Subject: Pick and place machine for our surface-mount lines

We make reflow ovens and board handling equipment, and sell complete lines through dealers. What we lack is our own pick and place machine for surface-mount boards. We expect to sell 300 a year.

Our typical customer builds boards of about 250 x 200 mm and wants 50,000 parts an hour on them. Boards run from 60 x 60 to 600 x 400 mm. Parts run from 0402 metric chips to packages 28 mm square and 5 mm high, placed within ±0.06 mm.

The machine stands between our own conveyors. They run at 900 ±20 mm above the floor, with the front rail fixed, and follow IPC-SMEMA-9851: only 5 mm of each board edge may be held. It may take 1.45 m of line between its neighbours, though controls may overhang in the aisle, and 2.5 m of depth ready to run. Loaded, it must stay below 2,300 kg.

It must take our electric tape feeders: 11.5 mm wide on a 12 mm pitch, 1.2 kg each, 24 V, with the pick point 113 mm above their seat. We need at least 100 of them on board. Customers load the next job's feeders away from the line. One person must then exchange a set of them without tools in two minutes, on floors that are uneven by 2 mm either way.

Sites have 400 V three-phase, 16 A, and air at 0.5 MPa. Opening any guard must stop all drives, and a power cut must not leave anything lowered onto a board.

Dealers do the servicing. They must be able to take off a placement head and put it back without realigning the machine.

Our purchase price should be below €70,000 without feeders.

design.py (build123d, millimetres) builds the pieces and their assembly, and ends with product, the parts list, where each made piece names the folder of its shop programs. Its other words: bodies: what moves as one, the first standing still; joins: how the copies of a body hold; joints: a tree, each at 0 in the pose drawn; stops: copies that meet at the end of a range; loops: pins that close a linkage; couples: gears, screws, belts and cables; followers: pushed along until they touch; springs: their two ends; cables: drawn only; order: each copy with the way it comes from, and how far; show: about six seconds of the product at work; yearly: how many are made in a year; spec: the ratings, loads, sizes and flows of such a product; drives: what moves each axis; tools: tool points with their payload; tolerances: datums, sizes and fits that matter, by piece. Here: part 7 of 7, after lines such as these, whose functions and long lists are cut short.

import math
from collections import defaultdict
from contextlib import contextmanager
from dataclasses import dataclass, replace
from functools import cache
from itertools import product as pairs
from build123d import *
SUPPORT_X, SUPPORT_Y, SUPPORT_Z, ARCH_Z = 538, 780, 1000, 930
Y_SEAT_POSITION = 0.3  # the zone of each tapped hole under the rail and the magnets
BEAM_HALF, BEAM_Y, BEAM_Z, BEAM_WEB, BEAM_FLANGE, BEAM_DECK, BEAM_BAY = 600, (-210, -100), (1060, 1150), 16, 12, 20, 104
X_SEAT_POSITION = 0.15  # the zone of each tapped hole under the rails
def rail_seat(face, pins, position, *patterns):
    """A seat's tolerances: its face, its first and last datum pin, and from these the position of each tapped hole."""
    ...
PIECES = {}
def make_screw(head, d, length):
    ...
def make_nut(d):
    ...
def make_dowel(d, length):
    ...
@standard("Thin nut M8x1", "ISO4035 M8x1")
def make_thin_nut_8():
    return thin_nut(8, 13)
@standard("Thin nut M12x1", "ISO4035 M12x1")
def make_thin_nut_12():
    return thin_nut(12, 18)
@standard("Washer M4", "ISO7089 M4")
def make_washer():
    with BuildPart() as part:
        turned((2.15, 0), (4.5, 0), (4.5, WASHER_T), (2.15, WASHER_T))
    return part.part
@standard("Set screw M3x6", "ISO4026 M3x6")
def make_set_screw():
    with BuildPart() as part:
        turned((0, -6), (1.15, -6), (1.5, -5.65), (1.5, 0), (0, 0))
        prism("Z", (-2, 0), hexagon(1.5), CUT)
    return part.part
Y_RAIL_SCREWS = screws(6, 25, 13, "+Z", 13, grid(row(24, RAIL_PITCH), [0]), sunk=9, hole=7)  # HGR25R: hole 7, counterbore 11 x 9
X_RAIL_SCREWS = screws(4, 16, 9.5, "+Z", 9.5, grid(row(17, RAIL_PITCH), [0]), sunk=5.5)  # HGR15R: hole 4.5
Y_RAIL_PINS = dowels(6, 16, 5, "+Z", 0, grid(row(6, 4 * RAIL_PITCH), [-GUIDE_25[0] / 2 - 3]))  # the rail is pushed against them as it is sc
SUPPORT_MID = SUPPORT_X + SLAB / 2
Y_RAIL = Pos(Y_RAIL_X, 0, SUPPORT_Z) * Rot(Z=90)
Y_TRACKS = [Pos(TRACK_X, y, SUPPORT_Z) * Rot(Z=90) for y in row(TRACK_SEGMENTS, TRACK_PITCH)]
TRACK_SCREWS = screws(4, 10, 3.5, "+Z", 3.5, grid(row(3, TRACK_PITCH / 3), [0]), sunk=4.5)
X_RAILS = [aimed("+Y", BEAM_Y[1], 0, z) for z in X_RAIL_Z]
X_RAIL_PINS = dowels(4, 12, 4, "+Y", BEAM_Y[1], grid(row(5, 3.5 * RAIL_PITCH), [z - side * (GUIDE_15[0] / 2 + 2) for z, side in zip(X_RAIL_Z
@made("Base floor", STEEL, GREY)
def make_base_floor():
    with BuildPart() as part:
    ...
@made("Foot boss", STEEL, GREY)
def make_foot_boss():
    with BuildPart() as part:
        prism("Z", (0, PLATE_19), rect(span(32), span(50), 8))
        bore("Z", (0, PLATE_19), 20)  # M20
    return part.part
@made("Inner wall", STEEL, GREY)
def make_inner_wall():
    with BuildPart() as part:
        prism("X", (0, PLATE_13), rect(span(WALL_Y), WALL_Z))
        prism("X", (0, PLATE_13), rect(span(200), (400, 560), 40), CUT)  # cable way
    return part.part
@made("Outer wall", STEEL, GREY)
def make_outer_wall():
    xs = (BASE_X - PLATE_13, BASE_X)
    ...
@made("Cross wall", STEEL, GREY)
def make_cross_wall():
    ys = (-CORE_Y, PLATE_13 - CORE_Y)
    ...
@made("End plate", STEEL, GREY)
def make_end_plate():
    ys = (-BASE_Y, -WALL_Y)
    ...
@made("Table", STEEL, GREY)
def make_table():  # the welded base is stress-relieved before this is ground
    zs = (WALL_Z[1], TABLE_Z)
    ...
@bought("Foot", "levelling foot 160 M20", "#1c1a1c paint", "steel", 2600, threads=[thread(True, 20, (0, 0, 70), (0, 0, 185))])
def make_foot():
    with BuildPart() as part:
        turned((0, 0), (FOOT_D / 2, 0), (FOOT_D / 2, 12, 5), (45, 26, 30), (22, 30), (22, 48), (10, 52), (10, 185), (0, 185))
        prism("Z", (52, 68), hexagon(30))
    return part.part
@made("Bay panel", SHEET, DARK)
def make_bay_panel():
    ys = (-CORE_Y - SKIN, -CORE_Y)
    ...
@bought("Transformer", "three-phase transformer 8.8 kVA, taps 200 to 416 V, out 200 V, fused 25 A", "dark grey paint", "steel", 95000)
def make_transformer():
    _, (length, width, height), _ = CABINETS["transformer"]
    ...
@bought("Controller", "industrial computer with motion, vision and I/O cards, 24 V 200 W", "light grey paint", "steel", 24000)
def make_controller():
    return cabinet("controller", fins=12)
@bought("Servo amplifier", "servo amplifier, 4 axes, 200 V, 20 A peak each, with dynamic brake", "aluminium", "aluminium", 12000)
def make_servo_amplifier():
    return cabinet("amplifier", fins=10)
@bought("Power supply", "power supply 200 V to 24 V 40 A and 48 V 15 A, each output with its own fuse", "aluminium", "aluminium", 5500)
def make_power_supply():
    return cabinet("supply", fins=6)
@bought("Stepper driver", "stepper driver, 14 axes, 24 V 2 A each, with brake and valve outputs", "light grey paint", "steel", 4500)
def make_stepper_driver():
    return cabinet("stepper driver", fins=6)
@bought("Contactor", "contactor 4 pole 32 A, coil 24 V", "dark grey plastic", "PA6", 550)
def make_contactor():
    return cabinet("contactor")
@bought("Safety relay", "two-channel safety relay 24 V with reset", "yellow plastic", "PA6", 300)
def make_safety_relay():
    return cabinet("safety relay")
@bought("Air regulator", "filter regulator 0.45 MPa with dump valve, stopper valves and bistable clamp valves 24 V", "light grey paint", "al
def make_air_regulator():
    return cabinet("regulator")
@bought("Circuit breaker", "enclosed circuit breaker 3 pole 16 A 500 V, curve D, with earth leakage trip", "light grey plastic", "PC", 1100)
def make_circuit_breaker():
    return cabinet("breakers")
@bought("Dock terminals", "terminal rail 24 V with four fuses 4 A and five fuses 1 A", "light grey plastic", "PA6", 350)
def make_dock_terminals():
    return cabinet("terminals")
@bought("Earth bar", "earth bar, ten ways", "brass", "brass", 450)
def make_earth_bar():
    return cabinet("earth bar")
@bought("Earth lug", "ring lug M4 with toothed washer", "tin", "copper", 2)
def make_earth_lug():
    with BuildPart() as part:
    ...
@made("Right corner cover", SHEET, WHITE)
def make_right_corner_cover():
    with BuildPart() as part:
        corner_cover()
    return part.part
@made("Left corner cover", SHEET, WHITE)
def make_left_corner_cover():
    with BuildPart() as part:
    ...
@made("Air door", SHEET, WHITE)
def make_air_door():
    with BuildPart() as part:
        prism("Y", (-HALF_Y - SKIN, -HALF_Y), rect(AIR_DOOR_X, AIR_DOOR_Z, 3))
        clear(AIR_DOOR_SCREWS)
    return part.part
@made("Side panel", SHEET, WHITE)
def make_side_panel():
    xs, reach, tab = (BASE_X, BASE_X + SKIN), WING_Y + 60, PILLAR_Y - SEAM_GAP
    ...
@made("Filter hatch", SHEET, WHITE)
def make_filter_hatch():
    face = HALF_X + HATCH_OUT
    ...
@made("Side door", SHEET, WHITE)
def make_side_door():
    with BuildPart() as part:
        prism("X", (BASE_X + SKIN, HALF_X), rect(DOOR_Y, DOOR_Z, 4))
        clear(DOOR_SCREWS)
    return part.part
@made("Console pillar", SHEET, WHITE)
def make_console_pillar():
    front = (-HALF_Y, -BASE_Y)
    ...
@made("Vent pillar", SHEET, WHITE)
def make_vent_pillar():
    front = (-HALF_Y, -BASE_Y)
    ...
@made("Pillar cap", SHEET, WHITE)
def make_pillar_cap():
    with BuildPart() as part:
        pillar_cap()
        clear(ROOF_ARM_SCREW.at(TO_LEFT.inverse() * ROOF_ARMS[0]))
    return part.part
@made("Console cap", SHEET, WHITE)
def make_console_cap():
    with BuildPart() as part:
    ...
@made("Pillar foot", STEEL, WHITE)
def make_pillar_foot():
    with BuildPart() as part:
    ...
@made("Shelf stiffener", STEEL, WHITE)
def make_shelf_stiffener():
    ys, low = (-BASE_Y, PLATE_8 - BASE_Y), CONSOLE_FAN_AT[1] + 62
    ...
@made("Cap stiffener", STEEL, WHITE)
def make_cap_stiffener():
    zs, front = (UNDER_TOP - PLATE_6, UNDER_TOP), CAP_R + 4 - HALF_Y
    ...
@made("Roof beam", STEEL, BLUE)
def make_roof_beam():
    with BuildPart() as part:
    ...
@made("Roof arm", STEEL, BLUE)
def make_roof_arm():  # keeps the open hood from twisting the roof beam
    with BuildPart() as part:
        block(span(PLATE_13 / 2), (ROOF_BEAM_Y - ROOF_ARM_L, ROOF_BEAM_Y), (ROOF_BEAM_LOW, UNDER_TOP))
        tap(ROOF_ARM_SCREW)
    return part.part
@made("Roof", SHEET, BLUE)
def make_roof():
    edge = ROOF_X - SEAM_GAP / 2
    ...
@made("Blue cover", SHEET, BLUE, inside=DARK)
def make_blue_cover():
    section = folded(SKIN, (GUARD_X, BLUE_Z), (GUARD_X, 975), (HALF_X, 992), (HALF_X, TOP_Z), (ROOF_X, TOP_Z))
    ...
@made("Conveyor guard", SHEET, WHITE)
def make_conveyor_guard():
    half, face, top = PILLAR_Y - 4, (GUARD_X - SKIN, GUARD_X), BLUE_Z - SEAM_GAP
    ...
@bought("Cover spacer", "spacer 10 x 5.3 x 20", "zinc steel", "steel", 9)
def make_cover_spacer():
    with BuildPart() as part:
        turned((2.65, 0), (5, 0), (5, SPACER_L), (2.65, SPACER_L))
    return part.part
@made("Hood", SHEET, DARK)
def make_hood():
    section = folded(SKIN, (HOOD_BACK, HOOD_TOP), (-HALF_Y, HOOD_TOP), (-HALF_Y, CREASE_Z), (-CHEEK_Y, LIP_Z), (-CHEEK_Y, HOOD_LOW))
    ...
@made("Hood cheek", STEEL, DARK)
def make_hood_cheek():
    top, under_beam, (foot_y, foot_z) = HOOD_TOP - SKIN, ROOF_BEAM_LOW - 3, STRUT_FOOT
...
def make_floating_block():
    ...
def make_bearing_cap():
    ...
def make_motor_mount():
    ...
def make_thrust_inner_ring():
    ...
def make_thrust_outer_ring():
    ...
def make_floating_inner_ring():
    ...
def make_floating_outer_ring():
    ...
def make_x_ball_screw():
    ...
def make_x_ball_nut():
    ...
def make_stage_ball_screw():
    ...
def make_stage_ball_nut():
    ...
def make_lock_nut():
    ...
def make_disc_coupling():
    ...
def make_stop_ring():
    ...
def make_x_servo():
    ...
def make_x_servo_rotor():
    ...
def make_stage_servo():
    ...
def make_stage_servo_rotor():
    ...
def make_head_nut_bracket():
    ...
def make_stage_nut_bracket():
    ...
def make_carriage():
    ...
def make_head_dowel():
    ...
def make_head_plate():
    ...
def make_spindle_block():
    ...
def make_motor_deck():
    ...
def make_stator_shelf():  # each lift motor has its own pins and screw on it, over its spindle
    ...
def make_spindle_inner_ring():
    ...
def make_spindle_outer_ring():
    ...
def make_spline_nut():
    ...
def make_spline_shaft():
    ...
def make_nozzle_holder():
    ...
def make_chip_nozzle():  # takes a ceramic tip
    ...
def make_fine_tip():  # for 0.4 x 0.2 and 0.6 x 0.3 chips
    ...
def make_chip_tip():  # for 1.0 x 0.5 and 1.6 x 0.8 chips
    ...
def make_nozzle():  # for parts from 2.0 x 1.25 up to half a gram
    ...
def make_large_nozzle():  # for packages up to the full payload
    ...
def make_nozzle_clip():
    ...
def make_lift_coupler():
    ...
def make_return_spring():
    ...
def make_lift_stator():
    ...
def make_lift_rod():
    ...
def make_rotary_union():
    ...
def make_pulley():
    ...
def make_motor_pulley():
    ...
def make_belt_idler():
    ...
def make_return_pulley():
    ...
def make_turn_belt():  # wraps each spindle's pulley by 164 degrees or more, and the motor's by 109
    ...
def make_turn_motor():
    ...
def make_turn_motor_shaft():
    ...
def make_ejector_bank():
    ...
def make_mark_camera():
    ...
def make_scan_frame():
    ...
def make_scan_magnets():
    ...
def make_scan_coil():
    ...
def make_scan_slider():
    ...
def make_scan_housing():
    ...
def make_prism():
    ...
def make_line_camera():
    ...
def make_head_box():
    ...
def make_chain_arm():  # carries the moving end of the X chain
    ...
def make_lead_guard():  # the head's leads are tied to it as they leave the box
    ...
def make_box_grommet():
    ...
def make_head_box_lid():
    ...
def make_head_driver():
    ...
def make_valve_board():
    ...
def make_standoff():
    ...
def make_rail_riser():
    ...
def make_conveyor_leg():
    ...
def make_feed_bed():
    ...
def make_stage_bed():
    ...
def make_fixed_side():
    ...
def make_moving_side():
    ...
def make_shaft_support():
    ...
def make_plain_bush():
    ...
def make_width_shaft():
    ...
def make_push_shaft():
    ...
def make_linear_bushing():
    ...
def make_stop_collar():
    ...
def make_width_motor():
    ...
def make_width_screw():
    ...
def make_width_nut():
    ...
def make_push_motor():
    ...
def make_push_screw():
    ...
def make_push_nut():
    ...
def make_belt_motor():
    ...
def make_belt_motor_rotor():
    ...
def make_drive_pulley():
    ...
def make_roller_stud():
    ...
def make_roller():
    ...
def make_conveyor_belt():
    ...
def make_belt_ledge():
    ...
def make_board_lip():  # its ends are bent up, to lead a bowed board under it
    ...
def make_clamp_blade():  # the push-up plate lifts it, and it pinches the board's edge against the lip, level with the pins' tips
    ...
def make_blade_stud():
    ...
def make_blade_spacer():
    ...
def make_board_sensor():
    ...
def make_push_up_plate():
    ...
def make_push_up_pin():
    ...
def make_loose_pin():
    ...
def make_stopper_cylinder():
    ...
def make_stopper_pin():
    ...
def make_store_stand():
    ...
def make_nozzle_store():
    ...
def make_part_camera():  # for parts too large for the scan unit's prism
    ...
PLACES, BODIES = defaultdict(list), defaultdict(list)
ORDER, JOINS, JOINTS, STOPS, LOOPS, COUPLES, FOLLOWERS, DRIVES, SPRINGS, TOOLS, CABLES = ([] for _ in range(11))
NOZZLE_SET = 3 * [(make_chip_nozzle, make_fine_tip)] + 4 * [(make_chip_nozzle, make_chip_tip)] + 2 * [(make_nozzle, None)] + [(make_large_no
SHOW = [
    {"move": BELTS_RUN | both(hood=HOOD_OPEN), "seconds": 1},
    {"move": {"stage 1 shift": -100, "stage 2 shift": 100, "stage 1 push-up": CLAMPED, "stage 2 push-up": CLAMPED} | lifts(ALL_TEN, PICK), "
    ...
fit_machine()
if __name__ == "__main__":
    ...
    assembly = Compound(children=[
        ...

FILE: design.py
        *[at * make_dock_beam() for at in PLACES["Dock beam"]],  # Dock beam
        *[at * make_dock_jaw() for at in PLACES["Dock jaw"]],  # Dock jaw
        *[at * make_clamp_bridge() for at in PLACES["Clamp bridge"]],  # Clamp bridge
        *[at * make_centre_wall() for at in PLACES["Centre wall"]],  # Centre wall
        *[at * make_centre_guide() for at in PLACES["Centre guide"]],  # Centre guide
        *[at * make_side_guide() for at in PLACES["Side guide"]],  # Side guide
        *[at * make_bay_jamb() for at in PLACES["Bay jamb"]],  # Bay jamb
        *[at * make_bay_post() for at in PLACES["Bay post"]],  # Bay post
        *[at * make_dock_wall() for at in PLACES["Dock wall"]],  # Dock wall
        *[at * make_tape_chute() for at in PLACES["Tape chute"]],  # Tape chute
        *[at * make_chute_cheek() for at in PLACES["Chute cheek"]],  # Chute cheek
        *[at * make_dock_pin() for at in PLACES["Dock pin"]],  # Dock pin
        *[at * make_diamond_pin() for at in PLACES["Diamond pin"]],  # Diamond pin
        *[at * make_rest_pad() for at in PLACES["Rest pad"]],  # Rest pad
        *[at * make_dock_socket() for at in PLACES["Dock socket"]],  # Dock socket
        *[at * make_cart_plug() for at in PLACES["Cart plug"]],  # Cart plug
        *[at * make_clamp_cylinder() for at in PLACES["Clamp cylinder"]],  # Clamp cylinder
        *[at * make_clamp_pin() for at in PLACES["Clamp pin"]],  # Clamp pin
        *[at * make_y_rail() for at in PLACES["Y rail"]],  # Y rail
        *[at * make_y_block() for at in PLACES["Y block"]],  # Y block
        *[at * make_x_rail() for at in PLACES["X rail"]],  # X rail
        *[at * make_x_block() for at in PLACES["X block"]],  # X block
        *[at * make_stage_rail() for at in PLACES["Stage rail"]],  # Stage rail
        *[at * make_stage_block() for at in PLACES["Stage block"]],  # Stage block
        *[at * make_scan_rail() for at in PLACES["Scan rail"]],  # Scan rail
        *[at * make_scan_block() for at in PLACES["Scan block"]],  # Scan block
        *[at * make_y_support() for at in PLACES["Y support"]],  # Y support
        *[at * make_magnet_track() for at in PLACES["Magnet track"]],  # Magnet track
        *[at * make_y_coil() for at in PLACES["Y coil"]],  # Y coil
        *[at * make_scale_tape() for at in PLACES["Scale tape"]],  # Scale tape
        *[at * make_read_head() for at in PLACES["Read head"]],  # Read head
        *[at * make_end_stop() for at in PLACES["End stop"]],  # End stop
        *[at * make_buffer() for at in PLACES["Buffer"]],  # Buffer
        *[at * make_saddle() for at in PLACES["Saddle"]],  # Saddle
        *[at * make_beam() for at in PLACES["Beam"]],  # Beam
        *[at * make_chain_tray() for at in PLACES["Chain tray"]],  # Chain tray
        *[at * make_chain_shelf() for at in PLACES["Chain shelf"]],  # Chain shelf
        *[at * make_y_chain_end() for at in PLACES["Y chain end"]],  # Y chain end
        *[at * make_x_chain_end() for at in PLACES["X chain end"]],  # X chain end
        *[at * make_fixed_block() for at in PLACES["Fixed block"]],  # Fixed block
        *[at * make_floating_block() for at in PLACES["Floating block"]],  # Floating block
        *[at * make_bearing_cap() for at in PLACES["Bearing cap"]],  # Bearing cap
        *[at * make_motor_mount() for at in PLACES["Motor mount"]],  # Motor mount
        *[at * make_thrust_inner_ring() for at in PLACES["Thrust inner ring"]],  # Thrust inner ring
        *[at * make_thrust_outer_ring() for at in PLACES["Thrust outer ring"]],  # Thrust outer ring
        *[at * make_floating_inner_ring() for at in PLACES["Floating inner ring"]],  # Floating inner ring
        *[at * make_floating_outer_ring() for at in PLACES["Floating outer ring"]],  # Floating outer ring
        *[at * make_x_ball_screw() for at in PLACES["X ball screw"]],  # X ball screw
        *[at * make_x_ball_nut() for at in PLACES["X ball nut"]],  # X ball nut
        *[at * make_stage_ball_screw() for at in PLACES["Stage ball screw"]],  # Stage ball screw
        *[at * make_stage_ball_nut() for at in PLACES["Stage ball nut"]],  # Stage ball nut
        *[at * make_lock_nut() for at in PLACES["Lock nut"]],  # Lock nut
        *[at * make_disc_coupling() for at in PLACES["Disc coupling"]],  # Disc coupling
        *[at * make_stop_ring() for at in PLACES["Stop ring"]],  # Stop ring
        *[at * make_x_servo() for at in PLACES["X servo"]],  # X servo
        *[at * make_x_servo_rotor() for at in PLACES["X servo rotor"]],  # X servo rotor
        *[at * make_stage_servo() for at in PLACES["Stage servo"]],  # Stage servo
        *[at * make_stage_servo_rotor() for at in PLACES["Stage servo rotor"]],  # Stage servo rotor
        *[at * make_head_nut_bracket() for at in PLACES["Head nut bracket"]],  # Head nut bracket
        *[at * make_stage_nut_bracket() for at in PLACES["Stage nut bracket"]],  # Stage nut bracket
        *[at * make_carriage() for at in PLACES["Carriage"]],  # Carriage
        *[at * make_head_dowel() for at in PLACES["Head dowel"]],  # Head dowel
        *[at * make_head_plate() for at in PLACES["Head plate"]],  # Head plate
        *[at * make_spindle_block() for at in PLACES["Spindle block"]],  # Spindle block
        *[at * make_motor_deck() for at in PLACES["Motor deck"]],  # Motor deck
        *[at * make_stator_shelf() for at in PLACES["Stator shelf"]],  # Stator shelf
        *[at * make_spindle_inner_ring() for at in PLACES["Spindle inner ring"]],  # Spindle inner ring
        *[at * make_spindle_outer_ring() for at in PLACES["Spindle outer ring"]],  # Spindle outer ring
        *[at * make_spline_nut() for at in PLACES["Spline nut"]],  # Spline nut
        *[at * make_spline_shaft() for at in PLACES["Spline shaft"]],  # Spline shaft
        *[at * make_nozzle_holder() for at in PLACES["Nozzle holder"]],  # Nozzle holder
        *[at * make_chip_nozzle() for at in PLACES["Chip nozzle"]],  # Chip nozzle
        *[at * make_fine_tip() for at in PLACES["Fine tip"]],  # Fine tip
        *[at * make_chip_tip() for at in PLACES["Chip tip"]],  # Chip tip
        *[at * make_nozzle() for at in PLACES["Nozzle"]],  # Nozzle
        *[at * make_large_nozzle() for at in PLACES["Large nozzle"]],  # Large nozzle
        *[at * make_nozzle_clip() for at in PLACES["Nozzle clip"]],  # Nozzle clip
        *[at * make_lift_coupler() for at in PLACES["Lift coupler"]],  # Lift coupler
        *[at * make_return_spring() for at in PLACES["Return spring"]],  # Return spring
        *[at * make_lift_stator() for at in PLACES["Lift stator"]],  # Lift stator
        *[at * make_lift_rod() for at in PLACES["Lift rod"]],  # Lift rod
        *[at * make_rotary_union() for at in PLACES["Rotary union"]],  # Rotary union
        *[at * make_pulley() for at in PLACES["Pulley"]],  # Pulley
        *[at * make_motor_pulley() for at in PLACES["Motor pulley"]],  # Motor pulley
        *[at * make_belt_idler() for at in PLACES["Belt idler"]],  # Belt idler
        *[at * make_return_pulley() for at in PLACES["Return pulley"]],  # Return pulley
        *[at * make_turn_belt() for at in PLACES["Turn belt"]],  # Turn belt
        *[at * make_turn_motor() for at in PLACES["Turn motor"]],  # Turn motor
        *[at * make_turn_motor_shaft() for at in PLACES["Turn motor shaft"]],  # Turn motor shaft
        *[at * make_ejector_bank() for at in PLACES["Ejector bank"]],  # Ejector bank
        *[at * make_mark_camera() for at in PLACES["Mark camera"]],  # Mark camera
        *[at * make_scan_frame() for at in PLACES["Scan frame"]],  # Scan frame
        *[at * make_scan_magnets() for at in PLACES["Scan magnets"]],  # Scan magnets
        *[at * make_scan_coil() for at in PLACES["Scan coil"]],  # Scan coil
        *[at * make_scan_slider() for at in PLACES["Scan slider"]],  # Scan slider
        *[at * make_scan_housing() for at in PLACES["Scan housing"]],  # Scan housing
        *[at * make_prism() for at in PLACES["Prism"]],  # Prism
        *[at * make_line_camera() for at in PLACES["Line camera"]],  # Line camera
        *[at * make_head_box() for at in PLACES["Head box"]],  # Head box
        *[at * make_chain_arm() for at in PLACES["Chain arm"]],  # Chain arm
        *[at * make_lead_guard() for at in PLACES["Lead guard"]],  # Lead guard
        *[at * make_box_grommet() for at in PLACES["Box grommet"]],  # Box grommet
        *[at * make_head_box_lid() for at in PLACES["Head box lid"]],  # Head box lid
        *[at * make_head_driver() for at in PLACES["Head driver"]],  # Head driver
        *[at * make_valve_board() for at in PLACES["Valve board"]],  # Valve board
        *[at * make_standoff() for at in PLACES["Standoff"]],  # Standoff
        *[at * make_rail_riser() for at in PLACES["Rail riser"]],  # Rail riser
        *[at * make_conveyor_leg() for at in PLACES["Conveyor leg"]],  # Conveyor leg
        *[at * make_feed_bed() for at in PLACES["Feed bed"]],  # Feed bed
        *[at * make_stage_bed() for at in PLACES["Stage bed"]],  # Stage bed
        *[at * make_fixed_side() for at in PLACES["Fixed side"]],  # Fixed side
        *[at * make_moving_side() for at in PLACES["Moving side"]],  # Moving side
        *[at * make_shaft_support() for at in PLACES["Shaft support"]],  # Shaft support
        *[at * make_plain_bush() for at in PLACES["Plain bush"]],  # Plain bush
        *[at * make_width_shaft() for at in PLACES["Width shaft"]],  # Width shaft
        *[at * make_push_shaft() for at in PLACES["Push shaft"]],  # Push shaft
        *[at * make_linear_bushing() for at in PLACES["Linear bushing"]],  # Linear bushing
        *[at * make_stop_collar() for at in PLACES["Stop collar"]],  # Stop collar
        *[at * make_width_motor() for at in PLACES["Width motor"]],  # Width motor
        *[at * make_width_screw() for at in PLACES["Width screw"]],  # Width screw
        *[at * make_width_nut() for at in PLACES["Width nut"]],  # Width nut
        *[at * make_push_motor() for at in PLACES["Push motor"]],  # Push motor
        *[at * make_push_screw() for at in PLACES["Push screw"]],  # Push screw
        *[at * make_push_nut() for at in PLACES["Push nut"]],  # Push nut
        *[at * make_belt_motor() for at in PLACES["Belt motor"]],  # Belt motor
        *[at * make_belt_motor_rotor() for at in PLACES["Belt motor rotor"]],  # Belt motor rotor
        *[at * make_drive_pulley() for at in PLACES["Drive pulley"]],  # Drive pulley
        *[at * make_roller_stud() for at in PLACES["Roller stud"]],  # Roller stud
        *[at * make_roller() for at in PLACES["Roller"]],  # Roller
        *[at * make_conveyor_belt() for at in PLACES["Conveyor belt"]],  # Conveyor belt
        *[at * make_belt_ledge() for at in PLACES["Belt ledge"]],  # Belt ledge
        *[at * make_board_lip() for at in PLACES["Board lip"]],  # Board lip
        *[at * make_clamp_blade() for at in PLACES["Clamp blade"]],  # Clamp blade
        *[at * make_blade_stud() for at in PLACES["Blade stud"]],  # Blade stud
        *[at * make_blade_spacer() for at in PLACES["Blade spacer"]],  # Blade spacer
        *[at * make_board_sensor() for at in PLACES["Board sensor"]],  # Board sensor
        *[at * make_push_up_plate() for at in PLACES["Push-up plate"]],  # Push-up plate
        *[at * make_push_up_pin() for at in PLACES["Push-up pin"]],  # Push-up pin
        *[at * make_loose_pin() for at in PLACES["Loose pin"]],  # Loose pin
        *[at * make_stopper_cylinder() for at in PLACES["Stopper cylinder"]],  # Stopper cylinder
        *[at * make_stopper_pin() for at in PLACES["Stopper pin"]],  # Stopper pin
        *[at * make_store_stand() for at in PLACES["Store stand"]],  # Store stand
        *[at * make_nozzle_store() for at in PLACES["Nozzle store"]],  # Nozzle store
        *[at * make_part_camera() for at in PLACES["Part camera"]],  # Part camera
        *[at * make_screw("Button", 3, 4) for at in PLACES["Button screw M3x4"]],  # Button screw M3x4
        *[at * make_screw("Button", 3, 6) for at in PLACES["Button screw M3x6"]],  # Button screw M3x6
        *[at * make_screw("Button", 3, 8) for at in PLACES["Button screw M3x8"]],  # Button screw M3x8
        *[at * make_screw("Button", 3, 10) for at in PLACES["Button screw M3x10"]],  # Button screw M3x10
        *[at * make_screw("Button", 3, 16) for at in PLACES["Button screw M3x16"]],  # Button screw M3x16
        *[at * make_screw("Button", 4, 4) for at in PLACES["Button screw M4x4"]],  # Button screw M4x4
        *[at * make_screw("Button", 4, 5) for at in PLACES["Button screw M4x5"]],  # Button screw M4x5
        *[at * make_screw("Button", 4, 6) for at in PLACES["Button screw M4x6"]],  # Button screw M4x6
        *[at * make_screw("Button", 4, 10) for at in PLACES["Button screw M4x10"]],  # Button screw M4x10
        *[at * make_screw("Button", 4, 12) for at in PLACES["Button screw M4x12"]],  # Button screw M4x12
        *[at * make_screw("Button", 5, 8) for at in PLACES["Button screw M5x8"]],  # Button screw M5x8
        *[at * make_screw("Button", 5, 10) for at in PLACES["Button screw M5x10"]],  # Button screw M5x10
        *[at * make_screw("Button", 5, 12) for at in PLACES["Button screw M5x12"]],  # Button screw M5x12
        *[at * make_screw("Button", 5, 14) for at in PLACES["Button screw M5x14"]],  # Button screw M5x14
        *[at * make_screw("Button", 5, 30) for at in PLACES["Button screw M5x30"]],  # Button screw M5x30
        *[at * make_screw("Button", 6, 16) for at in PLACES["Button screw M6x16"]],  # Button screw M6x16
        *[at * make_screw("Cap", 2, 6) for at in PLACES["Cap screw M2x6"]],  # Cap screw M2x6
        *[at * make_screw("Cap", 3, 6) for at in PLACES["Cap screw M3x6"]],  # Cap screw M3x6
        *[at * make_screw("Cap", 3, 10) for at in PLACES["Cap screw M3x10"]],  # Cap screw M3x10
        *[at * make_screw("Cap", 3, 14) for at in PLACES["Cap screw M3x14"]],  # Cap screw M3x14
        *[at * make_screw("Cap", 3, 16) for at in PLACES["Cap screw M3x16"]],  # Cap screw M3x16
        *[at * make_screw("Cap", 3, 20) for at in PLACES["Cap screw M3x20"]],  # Cap screw M3x20
        *[at * make_screw("Cap", 3, 25) for at in PLACES["Cap screw M3x25"]],  # Cap screw M3x25
        *[at * make_screw("Cap", 4, 6) for at in PLACES["Cap screw M4x6"]],  # Cap screw M4x6
        *[at * make_screw("Cap", 4, 10) for at in PLACES["Cap screw M4x10"]],  # Cap screw M4x10
        *[at * make_screw("Cap", 4, 12) for at in PLACES["Cap screw M4x12"]],  # Cap screw M4x12
        *[at * make_screw("Cap", 4, 14) for at in PLACES["Cap screw M4x14"]],  # Cap screw M4x14
        *[at * make_screw("Cap", 4, 16) for at in PLACES["Cap screw M4x16"]],  # Cap screw M4x16
        *[at * make_screw("Cap", 5, 12) for at in PLACES["Cap screw M5x12"]],  # Cap screw M5x12
        *[at * make_screw("Cap", 5, 14) for at in PLACES["Cap screw M5x14"]],  # Cap screw M5x14
        *[at * make_screw("Cap", 5, 16) for at in PLACES["Cap screw M5x16"]],  # Cap screw M5x16
        *[at * make_screw("Cap", 5, 20) for at in PLACES["Cap screw M5x20"]],  # Cap screw M5x20
        *[at * make_screw("Cap", 5, 25) for at in PLACES["Cap screw M5x25"]],  # Cap screw M5x25
        *[at * make_screw("Cap", 6, 12) for at in PLACES["Cap screw M6x12"]],  # Cap screw M6x12
        *[at * make_screw("Cap", 6, 14) for at in PLACES["Cap screw M6x14"]],  # Cap screw M6x14
        *[at * make_screw("Cap", 6, 20) for at in PLACES["Cap screw M6x20"]],  # Cap screw M6x20
        *[at * make_screw("Cap", 6, 25) for at in PLACES["Cap screw M6x25"]],  # Cap screw M6x25
        *[at * make_screw("Cap", 6, 40) for at in PLACES["Cap screw M6x40"]],  # Cap screw M6x40
        *[at * make_screw("Cap", 6, 60) for at in PLACES["Cap screw M6x60"]],  # Cap screw M6x60
        *[at * make_screw("Cap", 8, 14) for at in PLACES["Cap screw M8x14"]],  # Cap screw M8x14
        *[at * make_screw("Cap", 8, 20) for at in PLACES["Cap screw M8x20"]],  # Cap screw M8x20
        *[at * make_screw("Cap", 8, 25) for at in PLACES["Cap screw M8x25"]],  # Cap screw M8x25
        *[at * make_screw("Cap", 8, 35) for at in PLACES["Cap screw M8x35"]],  # Cap screw M8x35
        *[at * make_screw("Cap", 8, 110) for at in PLACES["Cap screw M8x110"]],  # Cap screw M8x110
        *[at * make_screw("Cap", 10, 30) for at in PLACES["Cap screw M10x30"]],  # Cap screw M10x30
        *[at * make_screw("Cap", 12, 60) for at in PLACES["Cap screw M12x60"]],  # Cap screw M12x60
        *[at * make_dowel(4, 12) for at in PLACES["Dowel 4x12"]],  # Dowel 4x12
        *[at * make_dowel(6, 16) for at in PLACES["Dowel 6x16"]],  # Dowel 6x16
        *[at * make_dowel(8, 20) for at in PLACES["Dowel 8x20"]],  # Dowel 8x20
        *[at * make_dowel(12, 30) for at in PLACES["Dowel 12x30"]],  # Dowel 12x30
        *[at * make_nut(3) for at in PLACES["Nut M3"]],  # Nut M3
        *[at * make_nut(4) for at in PLACES["Nut M4"]],  # Nut M4
        *[at * make_nut(5) for at in PLACES["Nut M5"]],  # Nut M5
        *[at * make_nut(10) for at in PLACES["Nut M10"]],  # Nut M10
        *[at * make_nut(20) for at in PLACES["Nut M20"]],  # Nut M20
    ])

product = {
    "name": "Chip mounter",
    "yearly": 300,
    "pieces": PIECES,
    "bodies": BODIES,
    "joins": JOINS,
    "joints": JOINTS,
    "stops": STOPS,
    "loops": LOOPS,
    "couples": COUPLES,
    "followers": FOLLOWERS,
    "drives": DRIVES,
    "springs": SPRINGS,
    "tools": TOOLS,

    # Supply rails
    #   400 V three-phase, 13 A: mains cord, gland, isolator, circuit breaker (16 A), transformer (8.8 kVA)
    #   earth: the cord's core to the earth bar, which is bolted to the base; from there to transformer, supply, amplifiers and each pillar
    #   200 V three-phase, 25 A, 4 mm2: transformer and its fuses, three poles of two contactors in series (32 A), two servo amplifiers; and to the power supply
    #   48 V, 15 A: power supply to both head drivers, 6 A each, fused 8 A, 1 mm2; the safety relay inhibits it
    #   24 V, 40 A, from the power supply by three fused outputs:
    #     motor rail, fused 16 A, 2.5 mm2: the fourth pole of both contactors, then the stepper driver (14 A) with its brake and valve outputs
    #     controller, 8 A, fused 10 A, 1.5 mm2: it feeds monitors, cameras, sensors and lamps from current-limited outputs
    #     dock terminals, fused 16 A, 2.5 mm2: four docks (3 A each, fused 4 A, 0.5 mm2); fans in pairs, feeder station, and safety relay with its switches (fused 1 A, 0.25 mm2)
    #   5 V: from the amplifiers to their encoders, from the controller to USB, and on each valve board
    #   air, 0.45 MPa: inlet, regulator and its valves, then gauge, ejector banks, cart clamps (two lines each) and board stoppers
    # Loads, each with its driver and cable
    #   Y coils, 2 a beam, 12 A peak: that beam's amplifier, 4 x 1.5 mm2 in the Y chain; read heads: its encoder inputs, 4 mm cable
    #   X servos, 13 A peak, and stage servos, 8 A peak: the amplifiers, 8 mm hybrid cable with 1.5 mm2 cores and the encoder pairs
    #   the encoders of Y, X, shift, width, push-up and turn are absolute and need no homing; the amplifiers watch their limits and the gap between the beams
    #   lift motors (2 A peak), turn motors (1 A) and scan coil (2 A), with their encoders: head driver, one lead each
    #   mark and line cameras: head driver's link to the controller, through the X and Y chains
    #   ejector and blow valves, 20 a head, 13 mA each: valve board, which the head driver feeds and clocks; vacuum sensors: head driver's inputs, one 3 mm lead
    #   belt, width and push-up steppers, 1.5 A: stepper driver, one 4 mm lead each; it also serves the width and push-up encoders and the brakes
    #   part cameras, board sensors, buttons, monitors, keyboards, mice, reader, tower and post lamps, air gauge, the station's button, line sockets: controller
    #   cover switches and the carts' lane loops: through the dock terminals to the safety relay
    #   stop buttons, hood and cover switches, door keys and lane loops: safety relay, two channels. It drops both contactors, and so the servos and all
    #     14 steppers, whose brakes close; it inhibits the 48 V rail, and its dump valve vents the stoppers. The bistable clamp valves stay as they are
    #   fans, 0.2 A each, and the station's contacts: dock terminals
    #   feeders: dock terminals (24 V, the controller's link and the safety loop), dock socket, cart plug, feeder contacts
    "cables": CABLES,
    "tolerances": {
        "Y support": rail_seat((SUPPORT_MID, 0, SUPPORT_Z), Y_RAIL_PINS.at(Y_RAIL).places, Y_SEAT_POSITION, Y_RAIL_SCREWS.at(Y_RAIL), TRACK_SCREWS.at(*Y_TRACKS)),
        "Beam": rail_seat((0, BEAM_Y[1], sum(BEAM_Z) / 2), X_RAIL_PINS.places[::2], X_SEAT_POSITION, X_RAIL_SCREWS.at(*X_RAILS)),
    },
    "order": ORDER,
    "show": SHOW,
    "spec": {"grams": 2030000, "volts": 400},
}
